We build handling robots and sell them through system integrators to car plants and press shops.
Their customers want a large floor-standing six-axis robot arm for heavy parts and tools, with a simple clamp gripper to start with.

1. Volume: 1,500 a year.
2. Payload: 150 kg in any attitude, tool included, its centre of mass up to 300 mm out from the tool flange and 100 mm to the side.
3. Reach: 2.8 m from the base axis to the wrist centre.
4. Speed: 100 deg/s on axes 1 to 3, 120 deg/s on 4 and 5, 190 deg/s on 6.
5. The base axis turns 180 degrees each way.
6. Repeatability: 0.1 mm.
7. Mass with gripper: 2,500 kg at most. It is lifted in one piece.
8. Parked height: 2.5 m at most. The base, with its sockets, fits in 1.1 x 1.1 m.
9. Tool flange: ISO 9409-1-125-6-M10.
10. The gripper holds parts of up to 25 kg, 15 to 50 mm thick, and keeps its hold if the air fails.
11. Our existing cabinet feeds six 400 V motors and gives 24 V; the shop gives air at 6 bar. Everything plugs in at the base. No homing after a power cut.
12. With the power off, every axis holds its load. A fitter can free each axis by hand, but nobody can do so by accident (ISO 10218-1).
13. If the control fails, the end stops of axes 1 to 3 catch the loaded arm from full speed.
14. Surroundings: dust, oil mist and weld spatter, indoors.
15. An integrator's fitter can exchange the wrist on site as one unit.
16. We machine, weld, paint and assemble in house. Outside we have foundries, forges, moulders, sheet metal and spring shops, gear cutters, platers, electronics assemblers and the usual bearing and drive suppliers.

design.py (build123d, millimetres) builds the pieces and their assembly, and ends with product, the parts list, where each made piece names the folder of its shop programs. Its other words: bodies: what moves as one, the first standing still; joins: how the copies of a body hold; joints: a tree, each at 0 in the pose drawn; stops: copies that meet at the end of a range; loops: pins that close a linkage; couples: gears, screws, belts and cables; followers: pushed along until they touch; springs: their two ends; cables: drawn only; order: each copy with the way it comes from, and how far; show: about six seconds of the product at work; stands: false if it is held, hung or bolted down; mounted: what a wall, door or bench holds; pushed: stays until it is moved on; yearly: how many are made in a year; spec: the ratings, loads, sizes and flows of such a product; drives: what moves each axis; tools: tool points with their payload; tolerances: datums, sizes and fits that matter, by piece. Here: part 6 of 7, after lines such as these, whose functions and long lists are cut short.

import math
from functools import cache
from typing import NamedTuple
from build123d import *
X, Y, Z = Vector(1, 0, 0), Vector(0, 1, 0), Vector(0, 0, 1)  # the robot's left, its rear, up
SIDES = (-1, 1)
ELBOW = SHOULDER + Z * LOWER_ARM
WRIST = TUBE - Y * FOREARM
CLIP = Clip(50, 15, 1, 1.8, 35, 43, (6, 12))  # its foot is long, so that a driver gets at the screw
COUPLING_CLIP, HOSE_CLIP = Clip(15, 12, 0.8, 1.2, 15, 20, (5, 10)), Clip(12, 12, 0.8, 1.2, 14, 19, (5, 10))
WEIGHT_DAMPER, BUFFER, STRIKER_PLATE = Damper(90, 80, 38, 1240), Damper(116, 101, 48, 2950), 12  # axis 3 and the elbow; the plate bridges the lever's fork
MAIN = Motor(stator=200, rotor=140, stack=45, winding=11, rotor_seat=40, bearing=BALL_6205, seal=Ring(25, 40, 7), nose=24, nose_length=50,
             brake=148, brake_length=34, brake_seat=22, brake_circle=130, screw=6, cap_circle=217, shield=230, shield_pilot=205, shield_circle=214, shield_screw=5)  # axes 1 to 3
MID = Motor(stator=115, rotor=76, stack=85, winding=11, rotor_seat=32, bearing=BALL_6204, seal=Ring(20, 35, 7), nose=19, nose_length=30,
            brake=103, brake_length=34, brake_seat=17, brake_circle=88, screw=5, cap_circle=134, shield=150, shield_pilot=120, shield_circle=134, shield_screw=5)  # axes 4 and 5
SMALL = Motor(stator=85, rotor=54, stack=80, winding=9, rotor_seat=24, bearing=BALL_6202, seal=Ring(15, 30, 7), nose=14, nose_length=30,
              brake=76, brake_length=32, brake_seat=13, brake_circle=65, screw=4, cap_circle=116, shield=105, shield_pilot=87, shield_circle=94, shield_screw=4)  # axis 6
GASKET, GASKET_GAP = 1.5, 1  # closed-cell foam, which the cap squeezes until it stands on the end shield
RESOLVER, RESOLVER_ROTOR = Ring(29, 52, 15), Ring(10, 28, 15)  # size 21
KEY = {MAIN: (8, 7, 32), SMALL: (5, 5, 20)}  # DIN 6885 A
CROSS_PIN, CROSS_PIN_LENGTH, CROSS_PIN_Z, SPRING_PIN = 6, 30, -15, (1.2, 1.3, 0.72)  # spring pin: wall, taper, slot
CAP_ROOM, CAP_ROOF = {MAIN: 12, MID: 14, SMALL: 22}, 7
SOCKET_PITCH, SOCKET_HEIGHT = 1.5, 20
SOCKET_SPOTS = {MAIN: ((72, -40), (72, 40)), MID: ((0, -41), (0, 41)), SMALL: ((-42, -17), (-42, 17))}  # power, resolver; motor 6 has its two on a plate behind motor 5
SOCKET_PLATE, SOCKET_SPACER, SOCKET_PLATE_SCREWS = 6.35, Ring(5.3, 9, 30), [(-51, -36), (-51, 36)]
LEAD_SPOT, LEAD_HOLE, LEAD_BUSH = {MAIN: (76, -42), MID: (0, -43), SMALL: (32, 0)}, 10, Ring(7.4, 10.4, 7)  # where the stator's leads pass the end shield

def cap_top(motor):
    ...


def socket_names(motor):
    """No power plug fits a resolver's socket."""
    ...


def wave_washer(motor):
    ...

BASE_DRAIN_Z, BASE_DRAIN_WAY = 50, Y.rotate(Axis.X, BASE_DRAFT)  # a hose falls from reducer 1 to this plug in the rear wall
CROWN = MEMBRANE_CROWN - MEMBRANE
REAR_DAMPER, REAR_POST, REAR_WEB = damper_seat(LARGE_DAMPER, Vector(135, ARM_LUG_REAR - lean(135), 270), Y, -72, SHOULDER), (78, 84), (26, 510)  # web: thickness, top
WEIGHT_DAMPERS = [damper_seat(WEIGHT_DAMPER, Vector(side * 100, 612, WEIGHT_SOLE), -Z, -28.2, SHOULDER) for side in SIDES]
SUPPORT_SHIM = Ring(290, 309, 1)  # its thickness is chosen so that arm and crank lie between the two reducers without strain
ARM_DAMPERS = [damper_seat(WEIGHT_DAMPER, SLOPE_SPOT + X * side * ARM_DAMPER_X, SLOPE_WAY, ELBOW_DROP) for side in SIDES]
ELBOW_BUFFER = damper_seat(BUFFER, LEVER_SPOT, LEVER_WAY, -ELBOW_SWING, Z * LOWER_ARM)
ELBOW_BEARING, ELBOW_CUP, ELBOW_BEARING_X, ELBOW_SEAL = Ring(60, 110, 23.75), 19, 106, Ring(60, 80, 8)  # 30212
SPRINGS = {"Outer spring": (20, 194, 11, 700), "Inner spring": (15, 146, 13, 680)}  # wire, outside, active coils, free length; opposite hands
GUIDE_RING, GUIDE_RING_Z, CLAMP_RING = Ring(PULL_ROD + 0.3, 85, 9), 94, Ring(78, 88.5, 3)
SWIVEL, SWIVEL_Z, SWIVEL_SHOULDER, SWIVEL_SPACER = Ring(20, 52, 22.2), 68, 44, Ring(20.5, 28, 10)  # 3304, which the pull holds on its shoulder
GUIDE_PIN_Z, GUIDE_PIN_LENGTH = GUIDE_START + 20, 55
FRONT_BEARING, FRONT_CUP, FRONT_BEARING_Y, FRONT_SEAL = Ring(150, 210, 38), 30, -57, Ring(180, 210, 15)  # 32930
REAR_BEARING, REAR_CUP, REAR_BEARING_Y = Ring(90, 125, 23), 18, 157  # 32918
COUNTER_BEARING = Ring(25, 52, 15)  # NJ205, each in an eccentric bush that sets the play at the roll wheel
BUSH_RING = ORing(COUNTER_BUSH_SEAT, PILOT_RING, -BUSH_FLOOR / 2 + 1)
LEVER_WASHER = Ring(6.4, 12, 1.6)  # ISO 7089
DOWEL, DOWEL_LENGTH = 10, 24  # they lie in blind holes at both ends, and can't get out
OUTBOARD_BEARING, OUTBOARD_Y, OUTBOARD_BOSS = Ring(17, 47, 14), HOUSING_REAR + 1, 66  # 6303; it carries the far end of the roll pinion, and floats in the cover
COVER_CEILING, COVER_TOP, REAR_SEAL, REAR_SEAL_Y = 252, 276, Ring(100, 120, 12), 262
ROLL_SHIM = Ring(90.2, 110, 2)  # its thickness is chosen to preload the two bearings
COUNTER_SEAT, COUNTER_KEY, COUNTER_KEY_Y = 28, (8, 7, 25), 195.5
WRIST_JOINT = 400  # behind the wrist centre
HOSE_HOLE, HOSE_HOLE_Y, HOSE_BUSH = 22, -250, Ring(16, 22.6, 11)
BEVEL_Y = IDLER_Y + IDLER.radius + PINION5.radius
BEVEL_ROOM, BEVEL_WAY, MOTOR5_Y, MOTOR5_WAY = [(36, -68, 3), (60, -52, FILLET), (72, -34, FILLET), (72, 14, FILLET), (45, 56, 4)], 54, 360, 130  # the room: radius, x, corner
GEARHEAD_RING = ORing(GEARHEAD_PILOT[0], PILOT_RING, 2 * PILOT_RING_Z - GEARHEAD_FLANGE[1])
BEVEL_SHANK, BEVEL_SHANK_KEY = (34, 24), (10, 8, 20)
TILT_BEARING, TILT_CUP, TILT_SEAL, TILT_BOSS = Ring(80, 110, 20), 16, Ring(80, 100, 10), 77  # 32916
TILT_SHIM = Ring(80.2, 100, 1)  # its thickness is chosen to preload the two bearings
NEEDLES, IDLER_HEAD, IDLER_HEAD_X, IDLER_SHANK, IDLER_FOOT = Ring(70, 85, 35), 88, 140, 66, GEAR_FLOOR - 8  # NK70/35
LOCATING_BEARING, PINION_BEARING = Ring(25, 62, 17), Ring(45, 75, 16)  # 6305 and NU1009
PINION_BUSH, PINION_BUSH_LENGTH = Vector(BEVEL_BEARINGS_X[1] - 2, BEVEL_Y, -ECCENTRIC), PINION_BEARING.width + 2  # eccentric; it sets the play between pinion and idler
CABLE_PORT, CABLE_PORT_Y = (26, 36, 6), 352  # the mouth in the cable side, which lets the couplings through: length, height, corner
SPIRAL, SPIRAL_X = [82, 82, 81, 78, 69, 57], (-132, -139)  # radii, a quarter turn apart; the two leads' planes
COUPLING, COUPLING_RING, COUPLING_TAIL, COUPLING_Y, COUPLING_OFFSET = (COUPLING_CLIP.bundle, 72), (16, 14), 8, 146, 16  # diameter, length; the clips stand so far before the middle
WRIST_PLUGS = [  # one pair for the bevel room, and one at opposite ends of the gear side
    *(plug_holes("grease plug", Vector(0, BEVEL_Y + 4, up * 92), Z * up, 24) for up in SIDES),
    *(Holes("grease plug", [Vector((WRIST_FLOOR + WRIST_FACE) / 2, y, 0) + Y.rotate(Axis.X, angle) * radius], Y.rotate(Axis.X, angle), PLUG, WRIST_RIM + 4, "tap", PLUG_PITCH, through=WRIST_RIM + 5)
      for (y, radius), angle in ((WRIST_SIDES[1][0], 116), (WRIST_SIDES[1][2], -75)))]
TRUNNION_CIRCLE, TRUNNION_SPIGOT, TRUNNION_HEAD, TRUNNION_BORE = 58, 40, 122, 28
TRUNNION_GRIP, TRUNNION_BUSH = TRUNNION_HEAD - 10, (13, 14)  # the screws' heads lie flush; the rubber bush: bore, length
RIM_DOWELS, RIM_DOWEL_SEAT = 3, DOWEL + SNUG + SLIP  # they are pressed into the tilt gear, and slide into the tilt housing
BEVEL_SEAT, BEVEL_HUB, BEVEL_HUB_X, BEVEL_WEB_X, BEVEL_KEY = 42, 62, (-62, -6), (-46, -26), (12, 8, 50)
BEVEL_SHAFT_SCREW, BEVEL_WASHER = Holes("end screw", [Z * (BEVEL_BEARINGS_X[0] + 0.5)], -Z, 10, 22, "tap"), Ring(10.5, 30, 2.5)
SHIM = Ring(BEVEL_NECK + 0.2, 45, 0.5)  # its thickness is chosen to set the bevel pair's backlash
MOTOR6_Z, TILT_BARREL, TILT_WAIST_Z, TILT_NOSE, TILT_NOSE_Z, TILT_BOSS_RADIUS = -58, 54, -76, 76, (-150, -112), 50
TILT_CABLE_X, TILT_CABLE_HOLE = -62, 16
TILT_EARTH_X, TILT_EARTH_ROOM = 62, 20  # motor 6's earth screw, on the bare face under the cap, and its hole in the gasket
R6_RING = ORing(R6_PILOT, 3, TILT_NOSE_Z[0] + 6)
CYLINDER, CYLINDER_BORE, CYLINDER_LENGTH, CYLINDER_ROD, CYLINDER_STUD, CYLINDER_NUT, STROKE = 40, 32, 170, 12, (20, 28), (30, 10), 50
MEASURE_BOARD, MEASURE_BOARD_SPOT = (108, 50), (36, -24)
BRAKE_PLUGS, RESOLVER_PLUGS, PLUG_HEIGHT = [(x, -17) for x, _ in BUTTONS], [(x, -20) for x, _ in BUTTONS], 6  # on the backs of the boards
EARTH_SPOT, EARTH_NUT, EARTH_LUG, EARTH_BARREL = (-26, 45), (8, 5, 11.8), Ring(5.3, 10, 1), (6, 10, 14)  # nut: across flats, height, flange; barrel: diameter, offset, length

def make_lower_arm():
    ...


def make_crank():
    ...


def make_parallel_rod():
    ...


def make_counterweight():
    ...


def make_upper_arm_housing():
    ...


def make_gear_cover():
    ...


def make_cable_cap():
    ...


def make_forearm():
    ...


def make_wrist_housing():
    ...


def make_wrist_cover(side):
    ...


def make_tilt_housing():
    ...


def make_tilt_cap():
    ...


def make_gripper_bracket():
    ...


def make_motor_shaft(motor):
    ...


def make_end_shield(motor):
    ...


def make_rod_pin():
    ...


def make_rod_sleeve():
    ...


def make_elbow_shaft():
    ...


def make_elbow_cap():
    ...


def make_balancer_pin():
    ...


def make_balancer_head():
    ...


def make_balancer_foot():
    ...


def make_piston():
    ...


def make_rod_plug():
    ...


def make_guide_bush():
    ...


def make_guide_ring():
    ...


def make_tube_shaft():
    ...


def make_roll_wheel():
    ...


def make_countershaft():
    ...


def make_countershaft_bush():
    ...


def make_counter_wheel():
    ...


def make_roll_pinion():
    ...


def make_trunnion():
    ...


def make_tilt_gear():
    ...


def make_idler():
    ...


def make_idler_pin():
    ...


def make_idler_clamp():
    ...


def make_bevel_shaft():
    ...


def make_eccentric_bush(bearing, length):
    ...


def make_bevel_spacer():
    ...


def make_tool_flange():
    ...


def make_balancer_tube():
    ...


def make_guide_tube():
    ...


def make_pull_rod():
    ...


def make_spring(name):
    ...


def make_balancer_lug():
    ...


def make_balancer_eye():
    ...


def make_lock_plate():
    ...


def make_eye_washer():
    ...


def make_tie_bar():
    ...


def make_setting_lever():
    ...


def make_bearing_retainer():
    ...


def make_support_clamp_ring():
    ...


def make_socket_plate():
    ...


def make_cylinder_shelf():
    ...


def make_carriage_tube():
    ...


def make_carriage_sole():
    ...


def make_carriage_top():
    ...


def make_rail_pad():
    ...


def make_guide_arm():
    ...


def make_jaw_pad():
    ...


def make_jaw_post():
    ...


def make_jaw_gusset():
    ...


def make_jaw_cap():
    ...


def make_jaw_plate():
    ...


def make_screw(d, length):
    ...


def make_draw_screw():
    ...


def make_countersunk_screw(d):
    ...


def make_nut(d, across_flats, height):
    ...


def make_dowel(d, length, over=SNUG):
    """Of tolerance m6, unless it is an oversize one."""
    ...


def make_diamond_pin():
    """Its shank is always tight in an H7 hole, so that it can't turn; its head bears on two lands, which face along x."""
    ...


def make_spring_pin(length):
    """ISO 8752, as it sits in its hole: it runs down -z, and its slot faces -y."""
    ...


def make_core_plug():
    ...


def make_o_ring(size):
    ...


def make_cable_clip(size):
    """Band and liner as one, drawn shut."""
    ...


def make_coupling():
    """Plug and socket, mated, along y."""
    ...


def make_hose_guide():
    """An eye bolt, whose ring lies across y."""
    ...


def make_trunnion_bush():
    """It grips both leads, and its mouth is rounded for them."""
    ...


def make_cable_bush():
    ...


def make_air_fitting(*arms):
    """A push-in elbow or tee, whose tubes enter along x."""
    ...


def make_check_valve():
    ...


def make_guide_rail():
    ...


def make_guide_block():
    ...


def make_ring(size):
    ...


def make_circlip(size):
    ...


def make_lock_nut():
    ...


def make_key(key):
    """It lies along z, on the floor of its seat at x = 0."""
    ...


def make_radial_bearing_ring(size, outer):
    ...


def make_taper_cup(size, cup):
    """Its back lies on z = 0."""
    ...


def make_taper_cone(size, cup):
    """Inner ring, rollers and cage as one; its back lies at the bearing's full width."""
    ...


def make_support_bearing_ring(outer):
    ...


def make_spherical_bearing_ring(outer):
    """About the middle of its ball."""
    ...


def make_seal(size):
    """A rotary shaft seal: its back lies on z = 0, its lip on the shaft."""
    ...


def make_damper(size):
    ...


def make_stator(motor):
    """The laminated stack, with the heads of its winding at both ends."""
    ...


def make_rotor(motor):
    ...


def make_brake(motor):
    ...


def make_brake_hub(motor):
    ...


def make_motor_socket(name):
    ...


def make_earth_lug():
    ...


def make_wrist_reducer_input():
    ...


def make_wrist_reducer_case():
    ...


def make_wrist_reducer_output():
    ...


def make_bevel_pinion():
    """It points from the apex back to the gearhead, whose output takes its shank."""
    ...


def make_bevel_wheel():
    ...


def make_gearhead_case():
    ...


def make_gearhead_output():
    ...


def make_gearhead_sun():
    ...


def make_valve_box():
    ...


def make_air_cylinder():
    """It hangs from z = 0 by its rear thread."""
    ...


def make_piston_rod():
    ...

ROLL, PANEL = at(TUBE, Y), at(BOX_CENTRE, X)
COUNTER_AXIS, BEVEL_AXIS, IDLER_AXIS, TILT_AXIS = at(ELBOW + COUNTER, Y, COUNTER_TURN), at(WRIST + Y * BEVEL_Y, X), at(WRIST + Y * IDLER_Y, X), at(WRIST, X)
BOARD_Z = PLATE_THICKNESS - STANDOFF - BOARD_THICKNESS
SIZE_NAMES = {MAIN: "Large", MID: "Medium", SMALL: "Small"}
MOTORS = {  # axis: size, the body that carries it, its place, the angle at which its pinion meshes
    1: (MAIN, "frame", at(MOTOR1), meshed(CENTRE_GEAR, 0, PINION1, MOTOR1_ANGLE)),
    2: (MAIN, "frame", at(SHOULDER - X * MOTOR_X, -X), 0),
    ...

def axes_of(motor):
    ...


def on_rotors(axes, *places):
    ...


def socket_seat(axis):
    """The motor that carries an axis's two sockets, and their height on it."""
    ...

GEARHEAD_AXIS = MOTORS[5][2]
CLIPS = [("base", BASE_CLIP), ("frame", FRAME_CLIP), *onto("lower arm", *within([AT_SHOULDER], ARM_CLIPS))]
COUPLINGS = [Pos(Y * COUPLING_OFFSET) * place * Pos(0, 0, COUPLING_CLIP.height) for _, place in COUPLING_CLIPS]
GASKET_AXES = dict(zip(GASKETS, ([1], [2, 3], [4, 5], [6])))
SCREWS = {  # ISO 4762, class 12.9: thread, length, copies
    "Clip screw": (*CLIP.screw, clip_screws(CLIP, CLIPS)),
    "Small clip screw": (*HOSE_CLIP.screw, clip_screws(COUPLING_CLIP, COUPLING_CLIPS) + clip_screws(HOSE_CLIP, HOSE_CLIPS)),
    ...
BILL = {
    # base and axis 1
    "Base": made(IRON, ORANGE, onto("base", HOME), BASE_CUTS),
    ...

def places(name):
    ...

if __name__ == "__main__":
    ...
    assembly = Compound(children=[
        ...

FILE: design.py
        *[place * make_ring(wave_washer(MAIN)) for place in places("Large wave washer")],  # Large wave washer
        *[place * make_seal(MAIN.seal) for place in places("Large motor seal")],  # Large motor seal
        *[place * make_brake(MAIN) for place in places("Large brake")],  # Large brake
        *[place * make_brake_hub(MAIN) for place in places("Large brake hub")],  # Large brake hub
        *[place * make_stator(MID) for place in places("Medium stator")],  # Medium stator
        *[place * make_rotor(MID) for place in places("Medium rotor")],  # Medium rotor
        *[place * make_motor_shaft(MID) for place in places("Medium motor shaft")],  # Medium motor shaft
        *[place * make_end_shield(MID) for place in places("Medium end shield")],  # Medium end shield
        *[place * make_countersunk_screw(MID.shield_screw) for place in places("Medium shield screw")],  # Medium shield screw
        *[place * make_radial_bearing_ring(MID.bearing, True) for place in places("Medium motor bearing outer ring")],  # Medium motor bearing outer ring
        *[place * make_radial_bearing_ring(MID.bearing, False) for place in places("Medium motor bearing inner ring")],  # Medium motor bearing inner ring
        *[place * make_ring(wave_washer(MID)) for place in places("Medium wave washer")],  # Medium wave washer
        *[place * make_seal(MID.seal) for place in places("Medium motor seal")],  # Medium motor seal
        *[place * make_brake(MID) for place in places("Medium brake")],  # Medium brake
        *[place * make_brake_hub(MID) for place in places("Medium brake hub")],  # Medium brake hub
        *[place * make_stator(SMALL) for place in places("Small stator")],  # Small stator
        *[place * make_rotor(SMALL) for place in places("Small rotor")],  # Small rotor
        *[place * make_motor_shaft(SMALL) for place in places("Small motor shaft")],  # Small motor shaft
        *[place * make_end_shield(SMALL) for place in places("Small end shield")],  # Small end shield
        *[place * make_countersunk_screw(SMALL.shield_screw) for place in places("Small shield screw")],  # Small shield screw
        *[place * make_radial_bearing_ring(SMALL.bearing, True) for place in places("Small motor bearing outer ring")],  # Small motor bearing outer ring
        *[place * make_radial_bearing_ring(SMALL.bearing, False) for place in places("Small motor bearing inner ring")],  # Small motor bearing inner ring
        *[place * make_ring(wave_washer(SMALL)) for place in places("Small wave washer")],  # Small wave washer
        *[place * make_seal(SMALL.seal) for place in places("Small motor seal")],  # Small motor seal
        *[place * make_brake(SMALL) for place in places("Small brake")],  # Small brake
        *[place * make_brake_hub(SMALL) for place in places("Small brake hub")],  # Small brake hub
        *[place * make_ring(RESOLVER) for place in places("Resolver stator")],  # Resolver stator
        *[place * make_ring(RESOLVER_ROTOR) for place in places("Resolver rotor")],  # Resolver rotor
        *[place * make_motor_socket("Large motor socket") for place in places("Large motor socket")],  # Large motor socket
        *[place * make_motor_socket("Motor socket") for place in places("Motor socket")],  # Motor socket
        *[place * make_motor_socket("Resolver socket") for place in places("Resolver socket")],  # Resolver socket
        *[place * make_socket_plate() for place in places("Socket plate")],  # Socket plate
        *[place * make_ring(SOCKET_SPACER) for place in places("Socket spacer")],  # Socket spacer
        *[place * make_earth_lug() for place in places("Motor earth lug")],  # Motor earth lug
        *[place * make_key(KEY[MAIN]) for place in places("Large key")],  # Large key
        *[place * make_key(KEY[SMALL]) for place in places("Small key")],  # Small key
        *[place * make_spring_pin(CROSS_PIN_LENGTH) for place in places("Cross pin")],  # Cross pin
        *[place * make_lower_arm() for place in places("Lower arm")],  # Lower arm
        *[place * make_support_bearing_ring(True) for place in places("Support bearing outer ring")],  # Support bearing outer ring
        *[place * make_support_bearing_ring(False) for place in places("Support bearing inner ring")],  # Support bearing inner ring
        *[place * make_ring(SUPPORT_SHIM) for place in places("Support shim")],  # Support shim
        *[place * make_support_clamp_ring() for place in places("Support clamp ring")],  # Support clamp ring
        *[place * make_damper(BUFFER) for place in places("Elbow buffer")],  # Elbow buffer
        *[place * make_crank() for place in places("Crank")],  # Crank
        *[place * make_counterweight() for place in places("Counterweight")],  # Counterweight
        *[place * make_parallel_rod() for place in places("Parallel rod")],  # Parallel rod
        *[place * make_spherical_bearing_ring(True) for place in places("Rod bearing outer ring")],  # Rod bearing outer ring
        *[place * make_spherical_bearing_ring(False) for place in places("Rod bearing inner ring")],  # Rod bearing inner ring
        *[place * make_rod_pin() for place in places("Rod pin")],  # Rod pin
        *[place * make_rod_sleeve() for place in places("Rod sleeve")],  # Rod sleeve
        *[place * make_draw_screw() for place in places("Draw screw")],  # Draw screw
        *[place * make_lock_plate() for place in places("Lock plate")],  # Lock plate
        *[place * make_elbow_shaft() for place in places("Elbow shaft")],  # Elbow shaft
        *[place * make_seal(ELBOW_SEAL) for place in places("Elbow seal")],  # Elbow seal
        *[place * make_taper_cup(ELBOW_BEARING, ELBOW_CUP) for place in places("Elbow bearing cup")],  # Elbow bearing cup
        *[place * make_taper_cone(ELBOW_BEARING, ELBOW_CUP) for place in places("Elbow bearing cone")],  # Elbow bearing cone
        *[place * make_lock_nut() for place in places("Elbow nut")],  # Elbow nut
        *[place * make_elbow_cap() for place in places("Elbow cap")],  # Elbow cap
        *[place * make_balancer_pin() for place in places("Balancer pin")],  # Balancer pin
        *[place * make_balancer_tube() for place in places("Balancer tube")],  # Balancer tube
        *[place * make_balancer_foot() for place in places("Balancer foot")],  # Balancer foot
        *[place * make_balancer_head() for place in places("Balancer head")],  # Balancer head
        *[place * make_balancer_lug() for place in places("Balancer lug")],  # Balancer lug
        *[place * make_guide_tube() for place in places("Guide tube")],  # Guide tube
        *[place * make_guide_bush() for place in places("Guide bush")],  # Guide bush
        *[place * make_spring_pin(GUIDE_PIN_LENGTH) for place in places("Guide pin")],  # Guide pin
        *[place * make_guide_ring() for place in places("Guide ring")],  # Guide ring
        *[place * make_circlip(CLAMP_RING) for place in places("Clamp ring")],  # Clamp ring
        *[place * make_spring("Outer spring") for place in places("Outer spring")],  # Outer spring
        *[place * make_spring("Inner spring") for place in places("Inner spring")],  # Inner spring
        *[place * make_pull_rod() for place in places("Pull rod")],  # Pull rod
        *[place * make_piston() for place in places("Piston")],  # Piston
        *[place * make_rod_plug() for place in places("Rod plug")],  # Rod plug
        *[place * make_ring(SWIVEL) for place in places("Swivel bearing")],  # Swivel bearing
        *[place * make_ring(SWIVEL_SPACER) for place in places("Swivel spacer")],  # Swivel spacer
        *[place * make_balancer_eye() for place in places("Balancer eye")],  # Balancer eye
        *[place * make_spherical_bearing_ring(True) for place in places("Eye bearing outer ring")],  # Eye bearing outer ring
        *[place * make_spherical_bearing_ring(False) for place in places("Eye bearing inner ring")],  # Eye bearing inner ring
        *[place * make_eye_washer() for place in places("Eye washer")],  # Eye washer
        *[place * make_upper_arm_housing() for place in places("Upper arm housing")],  # Upper arm housing
        *[place * make_gear_cover() for place in places("Gear cover")],  # Gear cover
        *[place * make_cable_cap() for place in places("Cable cap")],  # Cable cap
        *[place * make_cable_bush() for place in places("Cable bush")],  # Cable bush
        *[place * make_core_plug() for place in places("Core plug")],  # Core plug
        *[place * make_seal(FRONT_SEAL) for place in places("Front seal")],  # Front seal
        *[place * make_seal(REAR_SEAL) for place in places("Rear seal")],  # Rear seal
        *[place * make_taper_cup(FRONT_BEARING, FRONT_CUP) for place in places("Front bearing cup")],  # Front bearing cup
        *[place * make_taper_cone(FRONT_BEARING, FRONT_CUP) for place in places("Front bearing cone")],  # Front bearing cone
        *[place * make_taper_cup(REAR_BEARING, REAR_CUP) for place in places("Rear bearing cup")],  # Rear bearing cup
        *[place * make_taper_cone(REAR_BEARING, REAR_CUP) for place in places("Rear bearing cone")],  # Rear bearing cone
        *[place * make_roll_pinion() for place in places("Roll pinion")],  # Roll pinion
        *[place * make_radial_bearing_ring(OUTBOARD_BEARING, True) for place in places("Outboard bearing outer ring")],  # Outboard bearing outer ring
        *[place * make_radial_bearing_ring(OUTBOARD_BEARING, False) for place in places("Outboard bearing inner ring")],  # Outboard bearing inner ring
        *[place * make_countershaft() for place in places("Countershaft")],  # Countershaft
        *[place * make_counter_wheel() for place in places("Counter wheel")],  # Counter wheel
        *[place * make_key(COUNTER_KEY) for place in places("Counter key")],  # Counter key
        *[place * make_radial_bearing_ring(COUNTER_BEARING, True) for place in places("Countershaft bearing outer ring")],  # Countershaft bearing outer ring
        *[place * make_radial_bearing_ring(COUNTER_BEARING, False) for place in places("Countershaft bearing inner ring")],  # Countershaft bearing inner ring
        *[place * make_countershaft_bush() for place in places("Countershaft bush")],  # Countershaft bush
        *[place * make_o_ring(BUSH_RING) for place in places("Bush ring")],  # Bush ring
        *[place * make_tie_bar() for place in places("Tie bar")],  # Tie bar
        *[place * make_setting_lever() for place in places("Setting lever")],  # Setting lever
        *[place * make_ring(LEVER_WASHER) for place in places("Lever washer")],  # Lever washer
        *[place * make_ring(ROLL_SHIM) for place in places("Roll shim")],  # Roll shim
        *[place * make_roll_wheel() for place in places("Roll wheel")],  # Roll wheel
        *[place * make_tube_shaft() for place in places("Tube shaft")],  # Tube shaft
        *[place * make_forearm() for place in places("Forearm")],  # Forearm
        *[place * make_ring(HOSE_BUSH) for place in places("Hose bush")],  # Hose bush
        *[place * make_valve_box() for place in places("Valve box")],  # Valve box
        *[place * make_wrist_housing() for place in places("Wrist housing")],  # Wrist housing
        *[place * make_wrist_cover(-1) for place in places("Wrist cable cover")],  # Wrist cable cover
        *[place * make_wrist_cover(1) for place in places("Wrist gear cover")],  # Wrist gear cover
        *[place * make_countersunk_screw(5) for place in places("Wrist cover screw")],  # Wrist cover screw
        *[place * make_gearhead_case() for place in places("Gearhead case")],  # Gearhead case
        *[place * make_o_ring(GEARHEAD_RING) for place in places("Gearhead ring")],  # Gearhead ring
        *[place * make_gearhead_output() for place in places("Gearhead output")],  # Gearhead output
        *[place * make_gearhead_sun() for place in places("Gearhead sun")],  # Gearhead sun
        *[place * make_bevel_pinion() for place in places("Bevel pinion")],  # Bevel pinion
        *[place * make_key(BEVEL_SHANK_KEY) for place in places("Pinion key")],  # Pinion key
        *[place * make_bevel_wheel() for place in places("Bevel wheel")],  # Bevel wheel
        *[place * make_bevel_shaft() for place in places("Bevel shaft")],  # Bevel shaft
        *[place * make_key(BEVEL_KEY) for place in places("Bevel key")],  # Bevel key
        *[place * make_ring(SHIM) for place in places("Bevel shim")],  # Bevel shim
        *[place * make_bevel_spacer() for place in places("Bevel spacer")],  # Bevel spacer
        *[place * make_ring(BEVEL_WASHER) for place in places("Bevel washer")],  # Bevel washer
        *[place * make_radial_bearing_ring(LOCATING_BEARING, True) for place in places("Locating bearing outer ring")],  # Locating bearing outer ring
        *[place * make_radial_bearing_ring(LOCATING_BEARING, False) for place in places("Locating bearing inner ring")],  # Locating bearing inner ring
        *[place * make_radial_bearing_ring(PINION_BEARING, True) for place in places("Pinion bearing outer ring")],  # Pinion bearing outer ring
        *[place * make_radial_bearing_ring(PINION_BEARING, False) for place in places("Pinion bearing inner ring")],  # Pinion bearing inner ring
        *[place * make_eccentric_bush(PINION_BEARING, PINION_BUSH_LENGTH) for place in places("Pinion bush")],  # Pinion bush
        *[place * make_bearing_retainer() for place in places("Bearing retainer")],  # Bearing retainer
        *[place * make_idler() for place in places("Idler")],  # Idler
        *[place * make_ring(NEEDLES) for place in places("Idler bearing")],  # Idler bearing
        *[place * make_idler_pin() for place in places("Idler pin")],  # Idler pin
        *[place * make_idler_clamp() for place in places("Idler clamp")],  # Idler clamp
        *[place * make_seal(TILT_SEAL) for place in places("Tilt seal")],  # Tilt seal
        *[place * make_taper_cup(TILT_BEARING, TILT_CUP) for place in places("Tilt bearing cup")],  # Tilt bearing cup
        *[place * make_taper_cone(TILT_BEARING, TILT_CUP) for place in places("Tilt bearing cone")],  # Tilt bearing cone
        *[place * make_ring(TILT_SHIM) for place in places("Tilt shim")],  # Tilt shim
        *[place * make_tilt_gear() for place in places("Tilt gear")],  # Tilt gear
        *[place * make_trunnion() for place in places("Trunnion")],  # Trunnion
        *[place * make_trunnion_bush() for place in places("Trunnion bush")],  # Trunnion bush
        *[place * make_coupling() for place in places("Power coupling")],  # Power coupling
        *[place * make_coupling() for place in places("Resolver coupling")],  # Resolver coupling
        *[place * make_cable_clip(COUPLING_CLIP) for place in places("Coupling clip")],  # Coupling clip
        *[place * make_cable_clip(HOSE_CLIP) for place in places("Hose clip")],  # Hose clip
        *[place * make_hose_guide() for place in places("Hose guide")],  # Hose guide
        *[place * make_dowel(DOWEL, DOWEL_LENGTH) for place in places("Dowel")],  # Dowel
        *[place * make_diamond_pin() for place in places("Diamond pin")],  # Diamond pin
        *[place * make_tilt_housing() for place in places("Tilt housing")],  # Tilt housing
        *[place * make_tilt_cap() for place in places("Tilt cap")],  # Tilt cap
        *[place * make_wrist_reducer_case() for place in places("Wrist reducer case")],  # Wrist reducer case
        *[place * make_wrist_reducer_output() for place in places("Wrist reducer output")],  # Wrist reducer output
        *[place * make_wrist_reducer_input() for place in places("Wrist reducer input")],  # Wrist reducer input
        *[place * make_o_ring(R6_RING) for place in places("Wrist reducer ring")],  # Wrist reducer ring
        *[place * make_tool_flange() for place in places("Tool flange")],  # Tool flange
        *[place * make_gripper_bracket() for place in places("Gripper bracket")],  # Gripper bracket
        *[place * make_cylinder_shelf() for place in places("Cylinder shelf")],  # Cylinder shelf
        *[place * make_air_cylinder() for place in places("Air cylinder")],  # Air cylinder
        *[place * make_check_valve() for place in places("Check valve")],  # Check valve
        *[place * make_air_fitting(*SIDES) for place in places("Air tee")],  # Air tee
        *[place * make_air_fitting(-1) for place in places("Air elbow")],  # Air elbow
        *[place * make_piston_rod() for place in places("Piston rod")],  # Piston rod
        *[place * make_nut(CYLINDER_STUD[0], *CYLINDER_NUT) for place in places("Cylinder nut")],  # Cylinder nut
        *[place * make_carriage_top() for place in places("Carriage top")],  # Carriage top
        *[place * make_carriage_tube() for place in places("Carriage tube")],  # Carriage tube
        *[place * make_carriage_sole() for place in places("Carriage sole")],  # Carriage sole
        *[place * make_jaw_pad() for place in places("Jaw pad")],  # Jaw pad
        *[place * make_rail_pad() for place in places("Rail pad")],  # Rail pad
        *[place * make_guide_rail() for place in places("Guide rail")],  # Guide rail
        *[place * make_guide_block() for place in places("Guide block")],  # Guide block
        *[place * make_guide_arm() for place in places("Guide arm")],  # Guide arm
        *[place * make_jaw_cap() for place in places("Jaw cap")],  # Jaw cap
        *[place * make_jaw_post() for place in places("Jaw post")],  # Jaw post
        *[place * make_jaw_gusset() for place in places("Jaw gusset")],  # Jaw gusset
        *[place * make_jaw_plate() for place in places("Jaw plate")],  # Jaw plate
        *[place * make_screw(*SCREWS["Clip screw"][:2]) for place in places("Clip screw")],  # Clip screw
        *[place * make_screw(*SCREWS["Small clip screw"][:2]) for place in places("Small clip screw")],  # Small clip screw
        *[place * make_screw(*SCREWS["Inner ring screw"][:2]) for place in places("Inner ring screw")],  # Inner ring screw
        *[place * make_screw(*SCREWS["Membrane screw"][:2]) for place in places("Membrane screw")],  # Membrane screw
        *[place * make_screw(*SCREWS["Cable tube screw"][:2]) for place in places("Cable tube screw")],  # Cable tube screw
        *[place * make_screw(*SCREWS["Plate screw"][:2]) for place in places("Plate screw")],  # Plate screw
        *[place * make_screw(*SCREWS["Earth stud"][:2]) for place in places("Earth stud")],  # Earth stud
        *[place * make_screw(*SCREWS["Guard screw"][:2]) for place in places("Guard screw")],  # Guard screw
        *[place * make_screw(*SCREWS["Motor earth screw"][:2]) for place in places("Motor earth screw")],  # Motor earth screw
        *[place * make_screw(*SCREWS["Board screw"][:2]) for place in places("Board screw")],  # Board screw
        *[place * make_screw(*SCREWS["Outer ring screw"][:2]) for place in places("Outer ring screw")],  # Outer ring screw
        *[place * make_screw(*SCREWS["Base reducer screw"][:2]) for place in places("Base reducer screw")],  # Base reducer screw

        *[place * make_screw(*SCREWS["Base motor screw"][:2]) for place in places("Base motor screw")],  # Base motor screw
        *[place * make_screw(*SCREWS["Pinion screw"][:2]) for place in places("Pinion screw")],  # Pinion screw
        *[place * make_screw(*SCREWS["Dome screw"][:2]) for place in places("Dome screw")],  # Dome screw
        *[place * make_screw(*SCREWS["Pocket screw"][:2]) for place in places("Pocket screw")],  # Pocket screw
        *[place * make_screw(*SCREWS["Carrier screw"][:2]) for place in places("Carrier screw")],  # Carrier screw
        *[place * make_screw(*SCREWS["Counterweight screw"][:2]) for place in places("Counterweight screw")],  # Counterweight screw
        *[place * make_screw(*SCREWS["Lock plate screw"][:2]) for place in places("Lock plate screw")],  # Lock plate screw
        *[place * make_screw(*SCREWS["Support clamp screw"][:2]) for place in places("Support clamp screw")],  # Support clamp screw
        *[place * make_screw(*SCREWS["Eye screw"][:2]) for place in places("Eye screw")],  # Eye screw
        *[place * make_screw(*SCREWS["Elbow cap screw"][:2]) for place in places("Elbow cap screw")],  # Elbow cap screw
        *[place * make_screw(*SCREWS["Swivel screw"][:2]) for place in places("Swivel screw")],  # Swivel screw
        *[place * make_screw(*SCREWS["Medium motor screw"][:2]) for place in places("Medium motor screw")],  # Medium motor screw
        *[place * make_screw(*SCREWS["Gearhead screw"][:2]) for place in places("Gearhead screw")],  # Gearhead screw
        *[place * make_screw(*SCREWS["Socket plate screw"][:2]) for place in places("Socket plate screw")],  # Socket plate screw
        *[place * make_screw(*SCREWS["Gear cover screw"][:2]) for place in places("Gear cover screw")],  # Gear cover screw
        *[place * make_screw(*SCREWS["Lever screw"][:2]) for place in places("Lever screw")],  # Lever screw
        *[place * make_screw(*SCREWS["Cable cap screw"][:2]) for place in places("Cable cap screw")],  # Cable cap screw
        *[place * make_screw(*SCREWS["Tube shaft screw"][:2]) for place in places("Tube shaft screw")],  # Tube shaft screw
        *[place * make_screw(*SCREWS["Roll wheel screw"][:2]) for place in places("Roll wheel screw")],  # Roll wheel screw
        *[place * make_screw(*SCREWS["Wrist screw"][:2]) for place in places("Wrist screw")],  # Wrist screw
        *[place * make_screw(*SCREWS["Valve box screw"][:2]) for place in places("Valve box screw")],  # Valve box screw
        *[place * make_screw(*SCREWS["Retainer screw"][:2]) for place in places("Retainer screw")],  # Retainer screw
        *[place * make_screw(*SCREWS["Bevel shaft screw"][:2]) for place in places("Bevel shaft screw")],  # Bevel shaft screw
        *[place * make_screw(*SCREWS["Idler screw"][:2]) for place in places("Idler screw")],  # Idler screw
        *[place * make_screw(*SCREWS["Trunnion screw"][:2]) for place in places("Trunnion screw")],  # Trunnion screw
        *[place * make_screw(*SCREWS["Wrist reducer screw"][:2]) for place in places("Wrist reducer screw")],  # Wrist reducer screw
        *[place * make_screw(*SCREWS["Flange screw"][:2]) for place in places("Flange screw")],  # Flange screw
        *[place * make_screw(*SCREWS["Bracket screw"][:2]) for place in places("Bracket screw")],  # Bracket screw
        *[place * make_screw(*SCREWS["Shelf screw"][:2]) for place in places("Shelf screw")],  # Shelf screw
        *[place * make_screw(*SCREWS["Jaw screw"][:2]) for place in places("Jaw screw")],  # Jaw screw
        *[place * make_screw(*SCREWS["Rail screw"][:2]) for place in places("Rail screw")],  # Rail screw
        *[place * make_screw(*SCREWS["Guide block screw"][:2]) for place in places("Guide block screw")],  # Guide block screw
        *[place * make_screw(*SCREWS["Large brake screw"][:2]) for place in places("Large brake screw")],  # Large brake screw
        *[place * make_screw(*SCREWS["Large cap screw"][:2]) for place in places("Large cap screw")],  # Large cap screw
        *[place * make_screw(*SCREWS["Medium brake screw"][:2]) for place in places("Medium brake screw")],  # Medium brake screw
        *[place * make_screw(*SCREWS["Medium cap screw"][:2]) for place in places("Medium cap screw")],  # Medium cap screw
        *[place * make_screw(*SCREWS["Small brake screw"][:2]) for place in places("Small brake screw")],  # Small brake screw
        *[place * make_screw(*SCREWS["Small cap screw"][:2]) for place in places("Small cap screw")],  # Small cap screw
    ])


# ============================================================ joins


def copies(name, share=0, of=1):
    """The names of a piece's copies, or of one of several equal shares of them."""
    count = len(BILL[name][1]) // of
    return [f"{name}-{share * count + k + 1}" for k in range(count)]


def joined(kind, first, second):
    """Joins the copies of one piece, share by share, to those of another."""
    first, second = (copies(side) if isinstance(side, str) else side for side in (first, second))
    return [[copy, second[k * len(second) // len(first)], kind] for k, copy in enumerate(first)]


HOUSINGS = {1: "Base motor housing-1", 2: "Drive dome-1", 3: "Drive dome-2", 4: "Medium motor housing-1", 5: "Medium motor housing-2", 6: "Tilt housing-1"}
CAPS = {1: "Base motor cap-1", 2: "Dome cap-1", 3: "Dome cap-2", 4: "Medium motor cap-1", 5: "Medium motor cap-2", 6: "Tilt cap-1"}


def of_motor(axis, part):
    motor = MOTORS[axis][0]
    return copies(f"{SIZE_NAMES[motor]} {part}", axes_of(motor).index(axis), len(axes_of(motor)))


def motor_joins(axis):
    part, housing = lambda name: of_motor(axis, name), [HOUSINGS[axis]]
    return [*joined("glue", part("stator"), housing), *joined("glue", part("rotor"), part("motor shaft")), *joined("press", part("motor seal"), housing),
            *joined("press", part("motor bearing inner ring"), part("motor shaft")), *joined("press", [f"Lead bush-{axis}"], part("end shield")),
            *joined("press", [f"Resolver stator-{axis}"], part("brake")), *joined("press", [f"Resolver rotor-{axis}"], part("motor shaft"))]


PRESSED = [
    ("Cable tube seal", "Frame"), ("Stop axle", "Frame"), ("Ring dowel", "Neck ring"), ("Standoff", "Connector plate"),
    ("Support bearing outer ring", "Lower arm"), ("Support bearing inner ring", "Crank"), ("Rod bearing outer ring", "Parallel rod"),
    ("Elbow seal", "Lower arm"), ("Elbow bearing cup", "Lower arm"),
    ("Eye bearing outer ring", copies("Balancer eye") + copies("Balancer lug")), ("Guide pin", "Guide tube"), ("Swivel bearing", "Rod plug"),
    ("Core plug", "Upper arm housing"), ("Hose bush", "Forearm"),
    ("Front seal", "Upper arm housing"), ("Front bearing cup", "Upper arm housing"), ("Rear bearing cup", "Upper arm housing"), ("Rear seal", "Gear cover"),
    ("Front bearing cone", "Forearm"), ("Rear bearing cone", "Tube shaft"),
    ("Cross pin", "Medium motor shaft"), ("Rod pin", ["Crank-1", "Upper arm housing-1"]), ("Rod sleeve", ["Crank-1", "Upper arm housing-1"]), ("Trunnion bush", "Trunnion"),
    ("Bevel pinion", "Gearhead output"), ("Bevel wheel", "Bevel shaft"),
    ("Counter wheel", "Countershaft"), ("Countershaft bearing inner ring", "Countershaft"), ("Pinion bearing inner ring", "Bevel shaft"), ("Pinion bearing outer ring", "Pinion bush"),
    ("Idler bearing", "Idler"), ("Tilt seal", "Wrist housing"), ("Tilt bearing cup", "Wrist housing"),
    ("Tilt bearing cone", ["Trunnion-1", "Tilt gear-1"]), ("Dowel", ["Tilt gear-1"] * RIM_DOWELS + ["Gripper bracket-1", "Upper arm housing-1"]), ("Diamond pin", "Upper arm housing")]
RETAINED = [  # by retaining compound; on the wrist's eccentrics it sets after the play is right
    ("Pinion bush", "Wrist housing"), ("Idler pin", "Wrist housing"), ("Tie bar", ["Countershaft bush-2"]),
    ("Base pinion", ["Large motor shaft-1"]), ("Roll pinion", ["Medium motor shaft-1"]), ("Gearhead sun", ["Medium motor shaft-2"]), ("Outboard bearing inner ring", "Roll pinion")]
SEALED = [
    ("Gear cover", "Upper arm housing"), ("Wrist gear cover", "Wrist housing"), ("Wrist cable cover", "Wrist housing"), ("Elbow cap", "Lower arm"),
    ("Tube shaft", "Forearm"), ("Roll wheel", "Tube shaft")]
LOCKED = [
    ("Elbow shaft", "Upper arm housing"), ("Balancer pin", "Frame"), ("Eye screw", copies("Balancer pin") + copies("Elbow cap")), ("Swivel screw", "Balancer eye"),
    ("Draw screw", "Rod pin"), ("Bevel shaft screw", "Bevel shaft"), ("Pinion screw", ["Large motor shaft-1"]), ("Piston rod", "Carriage top"), ("Cylinder nut", "Air cylinder")]
SEAMS = [  # MIG fillet welds
    ("Pocket tube", "Pocket plate"), ("Balancer foot", "Balancer tube"), ("Balancer head", "Balancer tube"), ("Balancer lug", "Balancer head"), ("Guide tube", "Balancer head"),
    ("Piston", "Pull rod"), ("Rod plug", "Pull rod"), ("Carriage top", "Carriage tube"), ("Carriage sole", "Carriage tube"), ("Jaw cap", "Jaw post"), ("Jaw plate", "Jaw post"),
    ("Rail pad", "Carriage tube"), ("Guide arm", "Jaw post"), ("Jaw gusset", "Jaw post"), ("Jaw gusset", "Jaw plate"), ("Jaw gusset", "Jaw cap")]
JOINS = [*(join for axis in MOTORS for join in motor_joins(axis)), *(join for pair in PRESSED for join in joined("press", *pair)),
         *(join for pair in SEAMS for join in joined("weld", *pair)),
         *(join for pair in RETAINED + SEALED + LOCKED for join in joined("glue", *pair)), *joined("glue", "Jaw pad", "Carriage sole"), *joined("solder", "Release button", "Brake board"),
         *joined("clamp", "Cable bush", "Cable cap"), *joined("clamp", "Coupling clip", ["Power coupling-1", "Resolver coupling-1"])]

# ============================================================ order of assembly


def put(what, way=None, travel=0):
    """One step. what: a piece's name, a copy's, a group's (@) or a list of these; way: where it comes from, or a list of moves outward."""
    names = [copy for name in ([what] if isinstance(what, str) else what) for copy in (copies(name) if name in BILL else [name])]
    if isinstance(way, list):
        return {"put": names, "path": [list(move) for move in way]}
    return {"put": names, **({"from": list(way), "travel": travel} if way else {})}


def group(name, *steps_):
    return {"group": name, "steps": list(steps_)}


def both(name, travel, shares=(0, 1), of=2):
    """The right half of a piece's copies from the right, the left half from the left."""
    return [put(copies(name, share, of), X * side, travel) for share, side in zip(shares, SIDES)]


def rings(name, number=1):
    return [f"{name} outer ring-{number}", f"{name} inner ring-{number}"]


def numbered(name, *numbers):
    return [f"{name}-{number}" for number in numbers]


def sockets_of(axis):
    power, resolver = socket_names(MOTORS[axis][0])
    return [f"{power}-{(axis - 1) % 3 + 1}", f"{resolver}-{axis}"]


def plug_steps(first, way):
    """Two plugs that face each other."""
    return [put(f"Oil plug-{first + k}", way * side, 40) for k, side in enumerate((1, -1))]


def nipple_step(number, travel=20):
    return put(f"Grease nipple-{number}", Plane(places("Grease nipple")[number - 1]).z_dir, travel)


def motor_steps(axis, *last):
    motor, _, place, turn = MOTORS[axis]
    part, back = lambda name: of_motor(axis, name), Plane(place).z_dir
    front_bearing, rear_bearing = zip(part("motor bearing outer ring"), part("motor bearing inner ring"))
    earth = [put("Motor earth lug", back, 50), put("Motor earth screw", back, 60)] if motor == SMALL else []
    sockets = [] if motor == SMALL else [put(sockets_of(axis), back, 30)]
    gasket = next(f"{name}-{axes.index(axis) + 1}" for name, axes in GASKET_AXES.items() if axis in axes)
    return [group(f"end shield {axis}", put(part("end shield")), put(f"Lead bush-{axis}", back, 20)),
            group(f"rotor {axis}", put(part("motor shaft")), put(part("rotor"), -back, 170), put(front_bearing, -back, 90), put(rear_bearing, back, 70)),
            group(f"motor {axis}", put(HOUSINGS[axis]), put(part("motor seal"), -back, 120), put(part("wave washer"), back, 150), put(part("stator"), back, 140),
                  put(f"@rotor {axis}", back, 190), put(f"@end shield {axis}", back, 70), put(part("shield screw"), back, 60),
                  put(part("brake") + part("brake hub"), back, 50), put(part("brake screw"), back, 50), put([f"Resolver stator-{axis}", f"Resolver rotor-{axis}"], back, 30),
                  put(gasket, back, 70), *earth, put(CAPS[axis], back, 70), put(part("cap screw"), back, 80), *sockets, *last)]


def across(place):
    """The way that a key seat or a cross hole of a shaft at that place looks."""
    return Plane(place).x_dir


def rotor_across(axis):
    return across(on_rotors([axis])[0][1])


def balancer_steps(number, side):
    part = lambda name: f"{name}-{number}"
    return [group(f"can {number}", put(part("Balancer tube")), put(part("Balancer foot"), -Z, 30)),
            group(f"pull rod {number}", put(part("Pull rod")), put(part("Rod plug"), -Z, 40), put(part("Piston"), Z, 40), put(part("Swivel bearing"), Z, 700)),
            group(f"head {number}", put(part("Balancer head")), put(part("Balancer lug"), Z, 20), put(part("Guide tube"), -Z, 20), put(part("Guide bush"), -Z, 60),
                  put(part("Guide pin"), X, 70)),
            group(f"balancer {number}", put(f"@can {number}"), *(put(part(name), Z, 650) for name in SPRINGS), put(f"@pull rod {number}", Z, 700),
                  put(part("Guide ring"), -Z, 60), put(part("Clamp ring"), -Z, 60), put(part("Swivel spacer"), -Z, 20),
                  put(part("Balancer eye"), -Z, 20), put(part("Swivel screw"), Z, 700), put(f"@head {number}", Z, 600),
                  put(rings("Eye bearing", number), X, 140), put(rings("Eye bearing", number + 2), X, 140), nipple_step(number + 5, 100), nipple_step(number + 7)),
            put(f"@balancer {number}", X * side, 300)]


def small_clip_steps(name, number, screw, travel=40):
    way = Plane(places(name)[number - 1]).z_dir
    return [put(f"{name}-{number}", way, travel), put(f"Small clip screw-{screw}", way, travel)]


def clip_steps(number, travel):
    return [put(f"{name}-{number}", Plane(CLIPS[number - 1][1]).z_dir, travel) for name in ("Cable clip", "Clip screw")]


def rod_pin_steps(number):
    part = lambda name: copies(name, number - 1, 2)
    return [put(part("Rod pin"), X, 130), put(part("Rod sleeve"), -X, 50), put(part("Draw screw"), -X, 50), put(part("Lock plate"), [-Y * 6.5, X * 100]),
            put(part("Lock plate screw"), X, 40)]


ORDER = [
    *motor_steps(1, put("Large key-1", rotor_across(1), 150), put("Base pinion", -Z, 70), put("Pinion washer", -Z, 20), put("Pinion screw", -Z, 40), put("Base motor ring", -Z, 80)),
    *motor_steps(2, put("Large key-2", [rotor_across(2) * 10, X * 60]), put("Oil plug-3", Y, 40)),
    *motor_steps(3, put("Large key-3", [rotor_across(3) * 10, -X * 60]), put("Oil plug-4", Y, 40)),
    *motor_steps(4, put("Roll pinion", Y, 50), put("Cross pin-1", rotor_across(4), 110), put("Medium motor ring-1", Y, 100)),
    group("bevel pinion", put("Bevel pinion"), put("Pinion key", across(GEARHEAD_AXIS), 20)),
    group("gearhead", put(["Gearhead case", "Gearhead output"]), put("@bevel pinion", -Y, 30), put("Gearhead ring", -Y, 90)),
    group("socket plate", put("Socket plate"), put(sockets_of(6), Y, 20)),
    *motor_steps(5, put("Gearhead sun", -Y, 50), put("Cross pin-2", rotor_across(5), 110), put("Medium motor ring-2", -Y, 100),
                 put("Socket spacer", Y, 40), put("@socket plate", Y, 30), put("Socket plate screw", Y, 80)),
    group("reducer 6", put(["Wrist reducer case", "Wrist reducer output", "Wrist reducer input"]), put("Wrist reducer ring", Z, 100)),
    *motor_steps(6, put("Small key", [rotor_across(6) * 4, -Z * 110]), put("@reducer 6", -Z, 110), put("Wrist reducer screw", -Z, 50),
                 put("Tool flange", -Z, 30), put("Flange screw", -Z, 50), *plug_steps(13, -Y)),
    # axis 1
    group("reducer 1", put(["Base reducer case", "Base reducer output", "Centre gear"]), put("Base reducer ring", Z, 100)),
    group("cable tube", put("Cable tube"), put("Cable tube ring", Z, 240)),
    group("turntable", put("Frame"), put("@reducer 1", -Z, 150), put("Base reducer screw", -Z, 140), put(rings("Main bearing"), -Z, 100),
          put("Outer ring screw", -Z, 120), put("Membrane", -Z, 60), put("Membrane screw", -Z, 50), put("@cable tube", -Z, 280), put("Cable tube screw", -Z, 50),
          put("Drain nipple-1", -Z, 50), put("Cable tube seal", Z, 650),
          put("Stop pin", -Z, 220), put("Stop axle", X, 120), put("Oil plug-1", Z, 650), *clip_steps(2, 650),
          put("Damper", Z, 520), put(numbered("Counterweight damper", 1, 2), Plane(WEIGHT_DAMPERS[0]).z_dir, 200), put("Rear damper", [Plane(REAR_DAMPER).z_dir * 30, Z * 420])),
    group("neck ring", put("Neck ring"), put(numbered("Ring dowel", 1, 2), Z, 30), put("Ring dowel-3", -Z, 30)),
    put("Base"), *clip_steps(1, 200), put("Drain nipple-2", [-BASE_DRAIN_WAY * 20, -Z * 100]), put("Oil plug-2", BASE_DRAIN_WAY, 140),
    put("@neck ring", Z, 140), put("@turntable", Z, 120), put("Inner ring screw", -Z, 320),  # with the base on a stand
    put("@motor 1", Z, 700), put("Base motor screw", Z, 650),
    *(group(f"pocket {number}", put(f"Pocket plate-{number}"), put(f"Pocket tube-{number}", X * side, 20)) for number, side in enumerate(SIDES, 1)),
    put("@pocket 1", -X, 100), put("@pocket 2", X, 120), *both("Pocket screw", 220),
    # axes 2 and 3
    group("lower arm", put("Lower arm"), *clip_steps(3, 320), *clip_steps(4, 280), put("Crank", [-X * 56, Y * 400]), put("Support shim", X, 60),
          put(rings("Support bearing"), X, 60), put("Support clamp ring", X, 30), put("Support clamp screw", X, 40), put("Elbow buffer", Plane(ELBOW_BUFFER).z_dir, 600),
          put(numbered("Counterweight damper", 3, 4), Plane(ARM_DAMPERS[0]).z_dir, 720), nipple_step(1, 60), nipple_step(2, 60), nipple_step(3, 650)),
    put("@lower arm", Z, 520), *both("Balancer pin", 400),
    *(group(f"reducer {number + 1}", put([f"Shoulder reducer {part}-{number}" for part in ("case", "carrier", "input")]), put(f"Oil plug-{number + 4}", -X * side, 30))
      for number, side in enumerate(SIDES, 1)),
    put("@reducer 2", -X, 420), put("@reducer 3", X, 420),
    *both("Carrier screw", 420), *both("Shoulder reducer ring", 320), put("@motor 2", -X, 320), put("@motor 3", X, 320), *both("Dome washer", 300), *both("Dome screw", 350),
    # axis 4
    group("forearm", put("Forearm"), put("Hose bush", Z, 40), put("Front seal", Y, 100), put("Front bearing cone", Y, 60), put("Tube shaft", Y, 30), put("Tube shaft screw", Y, 330)),
    group("countershaft", put("Countershaft"), put("Counter key", across(COUNTER_AXIS), 30), put("Counter wheel", -Y, 60), put(rings("Countershaft bearing"), -Y, 30)),
    group("rear bush", put("Countershaft bush-2"), put("Bush ring", Y, 20), put("Tie bar", -Y, 30)),
    group("gear cover", put("Gear cover"), put("Rear seal", -Y, 80), put("@rear bush", -Y, 80), put(numbered("Oil plug", 7, 8), Y, 30)),
    group("cable cap", put("Cable cap"), put("Cable bush", -Y, 50)),
    group("upper arm", put("Upper arm housing"), put("Core plug", Y, 300), put(copies("Dowel")[-1], Y, 300), put("Diamond pin", Y, 300), put("Countershaft bush-1", Y, 350),
          put("Front bearing cup", -Y, 100), put("@forearm", -Y, 400), put("Rear bearing cup", Y, 350), put("Rear bearing cone", Y, 350),
          put("Roll shim", Y, 350), put("@countershaft", Y, 350), put("Roll wheel", Y, 350), put("Roll wheel screw", Y, 350), put(rings("Countershaft bearing", 2), Y, 250),
          put("@motor 4", -Y, 150), put(copies("Medium motor screw", 0, 2), -Y, 260), put(rings("Outboard bearing"), Y, 300), put("@gear cover", Y, 350),
          put("Gear cover screw", Y, 300), put("Setting lever", Y, 250), put("Lever washer", Y, 250), put("Lever screw", Y, 250),  # the play is set here
          put("@cable cap", Y, 250), put("Cable cap screw", Y, 250)),
    put("@upper arm", Z, 200), *both("Elbow seal", 220), *both("Elbow bearing cup", 220), *both("Elbow shaft", 300), *both("Elbow bearing cone", 220), *both("Elbow nut", 220),
    *both("Elbow cap", 300), *both("Elbow cap screw", 300),
    group("rod", put("Parallel rod"), put(rings("Rod bearing"), X, 60), put(rings("Rod bearing", 2), X, 60), nipple_step(4), nipple_step(5)),
    put("@rod", Z, 1550), *rod_pin_steps(1), *rod_pin_steps(2), *both("Counterweight", 150), *both("Counterweight screw", 250),
    # axis 5
    group("trunnion", put("Trunnion"), put("Tilt shim-1", X, 50), put("Tilt bearing cone-1", X, 50), put("Trunnion bush", -X, 30)),
    group("tilt gear", put("Tilt gear"), put("Tilt shim-2", -X, 50), put("Tilt bearing cone-2", -X, 50), put(copies("Dowel")[:RIM_DOWELS], -X, 30)),
    group("bevel shaft", put("Bevel shaft"), put(rings("Pinion bearing"), -X, 220), put("Bevel key", across(BEVEL_AXIS), 40)),
    *(group(f"coupling {number}", put(f"Coupling clip-{number}"), put(name, Y, 60)) for number, name in enumerate(("Power coupling", "Resolver coupling"), 1)),
    group("idler", put("Idler"), put("Idler bearing", X, 30)),
    group("wrist", put("Wrist housing"), *both("Tilt seal", 80), *both("Tilt bearing cup", 70), put("@motor 6", -Y, 220), put("@trunnion", -X, 90), put("@tilt gear", X, 90),
          *both("Trunnion screw", 100),
          put("Bevel wheel", [X * 30, Y * 260]), put("Pinion bush", X, 70), put("@bevel shaft", X, 270), put("Bevel shim", -X, 120), put("Bevel spacer", -X, 120),
          put(rings("Locating bearing"), -X, 60), put("Bearing retainer", -X, 50), put("Retainer screw", -X, 60), put("Bevel washer", -X, 50), put("Bevel shaft screw", -X, 60),
          put("@idler", X, 50), put("Idler pin", X, 70), put("Idler clamp", X, 50), put("Idler screw", X, 80),
          put("@gearhead", Y, 180), put("Gearhead screw", Y, 120), put("@motor 5", Y, 180), put(copies("Medium motor screw", 1, 2), Y, 290),
          put("@coupling 1", -X, 50), put("@coupling 2", -X, 50), put(copies("Small clip screw")[:2], -X, 50),  # the leads from the socket plate are fed through the port and plugged in
          put("Wrist cable cover", -X, 20), put("Wrist gear cover", X, 20), *both("Wrist cover screw", 40), put("Hose guide", -X, 30),
          *(put(f"Oil plug-{number}", plug.way, 40) for number, plug in enumerate(WRIST_PLUGS, 9))),
    put("@wrist", -Y, 200), put(copies("Wrist screw", 0, 2), [Y * 50, -Z * 150]), put(copies("Wrist screw", 1, 2), [Y * 50, Z * 150]),
    put("Valve box", Z, 80), put("Valve box screw", Z, 90), *small_clip_steps("Hose clip", 1, 3),
    # balancers: closed in a press, held at length by two screws in their jacking threads, and hung with the lower arm upright
    *balancer_steps(1, -1), *balancer_steps(2, 1),
    *both("Eye washer", 150, of=4), *both("Eye washer", 150, (2, 3), 4), *both("Eye screw", 170, of=4), *both("Eye screw", 170, (2, 3), 4),
    # connector plate
    group("brake board", put("Brake board"), put("Release button", X, 20)),
    group("connector plate", put("Connector plate"), put("Standoff", X, 30), put(["Power socket", "Signal socket", "Air inlet"], X, 30),
          put(["Power socket nut", "Signal socket nut", "Air inlet nut"], -X, 30),
          put("Button guard", X, 60), put("Guard screw", -X, 30),
          put("Earth stud", X, 20), put("Earth lug", -X, 20), put("Earth nut", -X, 30), put("@brake board", -X, 40), put("Measurement board", -X, 40), put("Board screw", -X, 20)),
    put("@connector plate", X, 100), put("Plate screw", X, 80),
    # gripper
    group("jaw", put("Jaw post"), put("Jaw cap", Z, 20), put("Jaw plate", -Z, 20), put("Jaw gusset", X, 100), put("Guide arm", Y, 280)),
    group("carriage", put("Carriage tube"), put("Carriage top", Z, 20), put("Carriage sole", -Z, 20), put("Rail pad", -X, 20), put("Jaw pad", -Z, 20),
          put("Guide rail", -X, 20), put("Rail screw", -X, 40), put("Guide block", -Z, 120),
          *(put([f"Air cylinder-{number}", f"Piston rod-{number}"], Z, 40) for number in (1, 2)), put("Cylinder shelf", Z, 50), put("Cylinder nut", Z, 30),
          put(["Check valve", "Air tee", "Air elbow"], Y, 220)),
    group("bracket", put("Gripper bracket"), put(copies("Dowel")[RIM_DOWELS], Z, 30), *small_clip_steps("Hose clip", 2, 4, 90), *small_clip_steps("Hose clip", 3, 5, 110)),
    put("@bracket", -Z, 40), put("Bracket screw", -Z, 70), put("@carriage", -Z, 60), put("Shelf screw", -Z, 50), put("@jaw", -Z, 140), put("Jaw screw", -Z, 240),
    put("Guide block screw", -X, 80)]

# ============================================================ harness


def cable(d, finish, *stations):
    return {"d": d, "finish": finish, "through": [[body, list(Vector(point)), list(Vector(way).normalized())] for body, point, way in stations]}


def strand(trunk, u, v):
    """A trunk's stations, which all run parallel to the robot's middle plane, shifted to one place in its cross-section."""
    return [(body, point + X * u + Vector(way).normalized().cross(X) * v, way) for body, point, way in trunk]


def in_motor(axis, point, way):
    _, body, place, _ = MOTORS[axis]
    return body, Plane(place).from_local_coords(point), Plane(place).from_local_coords(way) - place.position


def motor_socket(axis, kind, height=SOCKET_HEIGHT):
    """Where a cable plugs in: kind 0 for power and brake, 1 for the resolver."""
    carrier, z = socket_seat(axis)
    return in_motor(carrier, (*SOCKET_SPOTS[MOTORS[axis][0]][kind], z + height), -Z)


def motor_leads(axis):
    """Under the cap: from the sockets to winding, brake and resolver."""
    motor, station = MOTORS[axis][0], lambda *spot: in_motor(axis, *spot)
    (x, y), winding = LEAD_SPOT[motor], motor.stack_end + motor.winding
    if motor == SMALL:
        lug, over = Vector(TILT_EARTH_X - EARTH_BARREL[1], 0, motor.back - GASKET_GAP + EARTH_BARREL[2]), motor.brake_end + 15
        return [cable(3, BLACK, station((x - 20, y + 22, motor.brake_end), Z), station((x - 10, y + 11, over), (1, -1, 0)), station((x, y, motor.brake_end), -Z),
                      station((x, y, winding), -Z)),
                cable(2, EARTH, *wrist_feed(0), *wrist_lead(0)[:-1], station((lug.X - 16, -8, over), X), station(lug, -Z))]  # this core runs in the power lead's sleeve
    (power, signal), roof = (Vector(*spot, cap_top(motor)) for spot in SOCKET_SPOTS[motor]), cap_top(motor) - CAP_ROOF
    pad = lambda spot, radius: Vector(spot.X, spot.Y).normalized() * radius + Z * motor.brake_end
    coil = pad(power.rotate(Axis.Z, -25), motor.brake / 2 - 12)
    inward = lambda spot: Vector(-spot.X, -spot.Y, -12)
    return [cable(7, BLACK, station(power, -Z), station((x, y, motor.back), -Z), station((x, y, winding), -Z)),
            cable(2, BLACK, station(power, -Z), station((power.X, power.Y, roof), -Z), station(coil, (coil.X - power.X, coil.Y - power.Y, -3))),
            cable(2, GREY, station(signal, -Z), station((signal.X, signal.Y, roof), -Z), station(pad(signal, RESOLVER.outside / 2 - 5), inward(signal)))]


def behind_panel(spot, z):
    return "base", Plane(PANEL).from_local_coords((*spot, z)), -X


def board_plug(board, spot):
    return behind_panel(tuple(Vector(board) + spot)[:2], BOARD_Z - PLUG_HEIGHT)


def motor_cable(axis, kind, stations):
    """A power cable starts at the power socket, a resolver's at its plug on the measurement board."""
    if kind:
        return cable(RESOLVER_D, BLACK, board_plug(MEASURE_BOARD_SPOT, RESOLVER_PLUGS[axis - 1]), *stations)
    return cable(POWER_D[MOTORS[axis][0]], BLACK, *stations)


def to_power_socket(start, depth):
    """A short lead behind the connector plate."""
    body, end, _ = SOURCES[0]
    return start, (body, (start[1] + end) / 2 - X * depth, -Y), (body, end, X)


def in_clip(number, clips=CLIPS, size=CLIP, across=0, hand=1):
    """The station in the middle of a clip, on the way out from the base. hand: -1 for a clip whose foot lies on the other side."""
    body, place = clips[number - 1]
    return body, Plane(place).from_local_coords((hand * across, 0, size.height)), Plane(place).y_dir * -hand


def through_base(start, x, y):
    """From the connector plate through the clip under the base's ceiling, and up through the cable tube."""
    body, held, way = in_clip(1)
    held += (Z * x - Z.cross(way) * y) * 0.65
    return [start, (body, held, way), (body, held + way * 100 - Z * 28, way), ("base", Vector(x, y, CROWN - 20), Z), ("frame", Vector(x, y, CABLE_TUBE_TOP + 4), Z)]


def up_the_arm(source, u, v):
    return through_base(source, u, TRUNK_Y + v) + strand(SHOULDER_LOOP + ARM_TRUNK, u, v)


def to_wrist(source, u, v):
    return up_the_arm(source, u, v) + strand(ELBOW_TRUNK, u, v)


def to_main_motor(axis, kind):
    side, lane = {1: 0, 2: -1, 3: 1}[axis], Y * (16 * kind)
    body, plug, way = motor_socket(axis, kind)
    if not side:
        return [*through_base(SOURCES[kind], -6 + 12 * kind, 24), ("frame", Vector(-46, plug.Y * 0.8, 640), (-0.1, 0.3, 1)), ("frame", plug + Vector(26, -4, 46), (-1, 0.1, 0)),
                (body, plug, way)]
    deck = [("frame", Vector(-66, -30, 600) - lane, (-0.4, -0.1, 1)), ("frame", Vector(-170, -2, 672) - lane, -X)] if side < 0 else [
        ("frame", Vector(84, -10, 530) + lane, (1, -0.1, 0.25)), ("frame", Vector(220, -12, 572) + lane, (1, 0, 0.6))]
    return [*through_base(SOURCES[kind], side * 27, 2 + 14 * kind), *deck, ("frame", Vector(side * 330, -4, 676) + lane * side, (side, -0.3, 0.3)),
            ("frame", plug + Vector(side * 52, 42, -30), (0, -1, 0.7)), (body, plug, way)]


def to_motor_4(kind):
    body, plug, way = motor_socket(4, kind)
    u, v = LANES[4][kind]
    return [*up_the_arm(SOURCES[kind], u, v), ("upper arm", ELBOW + Vector(u, -70, 10 + 14 * kind), (0, -1, 0.5)), ("upper arm", ELBOW + Vector(-70, -150, 62 + 14 * kind), (-1, -0.2, 0.4)),
            ("upper arm", plug + Vector(42, -66, -22), (-1, 0.1, 0.6)), (body, plug, way)]


def coupling_end(kind, end):
    return "forearm", COUPLINGS[kind].position + Y * end * COUPLING[1] / 2, -Y


def wrist_feed(kind):
    """Single cores in a braided sleeve, from the socket plate along motor 5 and round its flange to a coupling. Unplugged, they leave with that motor."""
    up = 2 * kind - 1
    beside = lambda x, y, z=13: WRIST + Vector(x, y, up * z)
    return [motor_socket(6, kind, -CAP_ROOF), ("forearm", beside(-72.5, MOTOR5_Y + cap_top(MID) - 14), -Y), ("forearm", beside(-72.5, WRIST_JOINT + 6), -Y),
            ("forearm", beside(-88, MOTOR5_Y + 16), (-1, -1.1, 0)), ("forearm", beside(-114, CABLE_PORT_Y, 11), (-1, -1.1, 0)), ("forearm", beside(-128, CABLE_PORT_Y - 40, 10), -Y),
            ("forearm", WRIST + Vector(-130, BEVEL_Y, -28 + 12 * kind), (0, -1, -0.2)), coupling_end(kind, 1)]


def wrist_lead(kind):
    """From the coupling through the spiral, the bush and the hollow trunnion to motor 6. Only the spiral moves, and it bends no tighter than six diameters."""
    up, top, x = 1 - 2 * kind, SMALL.brake_end + MOTOR6_Z, SPIRAL_X[kind]
    end, turns = [(-14, 24), (-20, -4)][kind], []
    for k, (radius, onward) in enumerate(zip(SPIRAL, [*SPIRAL[1:], 50])):
        out = (-Z).rotate(Axis.X, -90 * k)
        turns.append(("forearm" if k < 3 else "tilt", WRIST + X * x + out * radius, out.cross(X) + out * (onward - radius) / radius * 0.5))
    return [coupling_end(kind, -1), ("forearm", WRIST + Vector(x + 2, 62, -60 + 3 * kind), (-0.1, -1, -0.7)), *turns,
            ("tilt", WRIST + Vector(x - 2, -43, 21 + up * 2), (-0.15 * (1 - kind), 0.9, 0.42)), ("tilt", WRIST + Vector(SPIRAL_X[1] - 1, up * 3.3 - 20, 17 + up * 2), (0, 0.77, -0.64)),
            ("tilt", WRIST + Vector(TRUNNION_BUSH[1] / 2 - TRUNNION_HEAD, up * 3.3, 0), X), ("tilt", WRIST + Vector(-TILT_BOSS - 8, up * 3.5, -3), X),
            ("tilt", WRIST + Vector(TILT_CABLE_X + 1, up * 3.5, 22), Z),
            ("tilt", WRIST + Vector(TILT_CABLE_X, up * 3.6, top - 6), Z), ("tilt", WRIST + Vector(TILT_CABLE_X + 19, up * 6, top + 15), X), ("tilt", WRIST + Vector(*end, top), (0.3, 0, -1))]
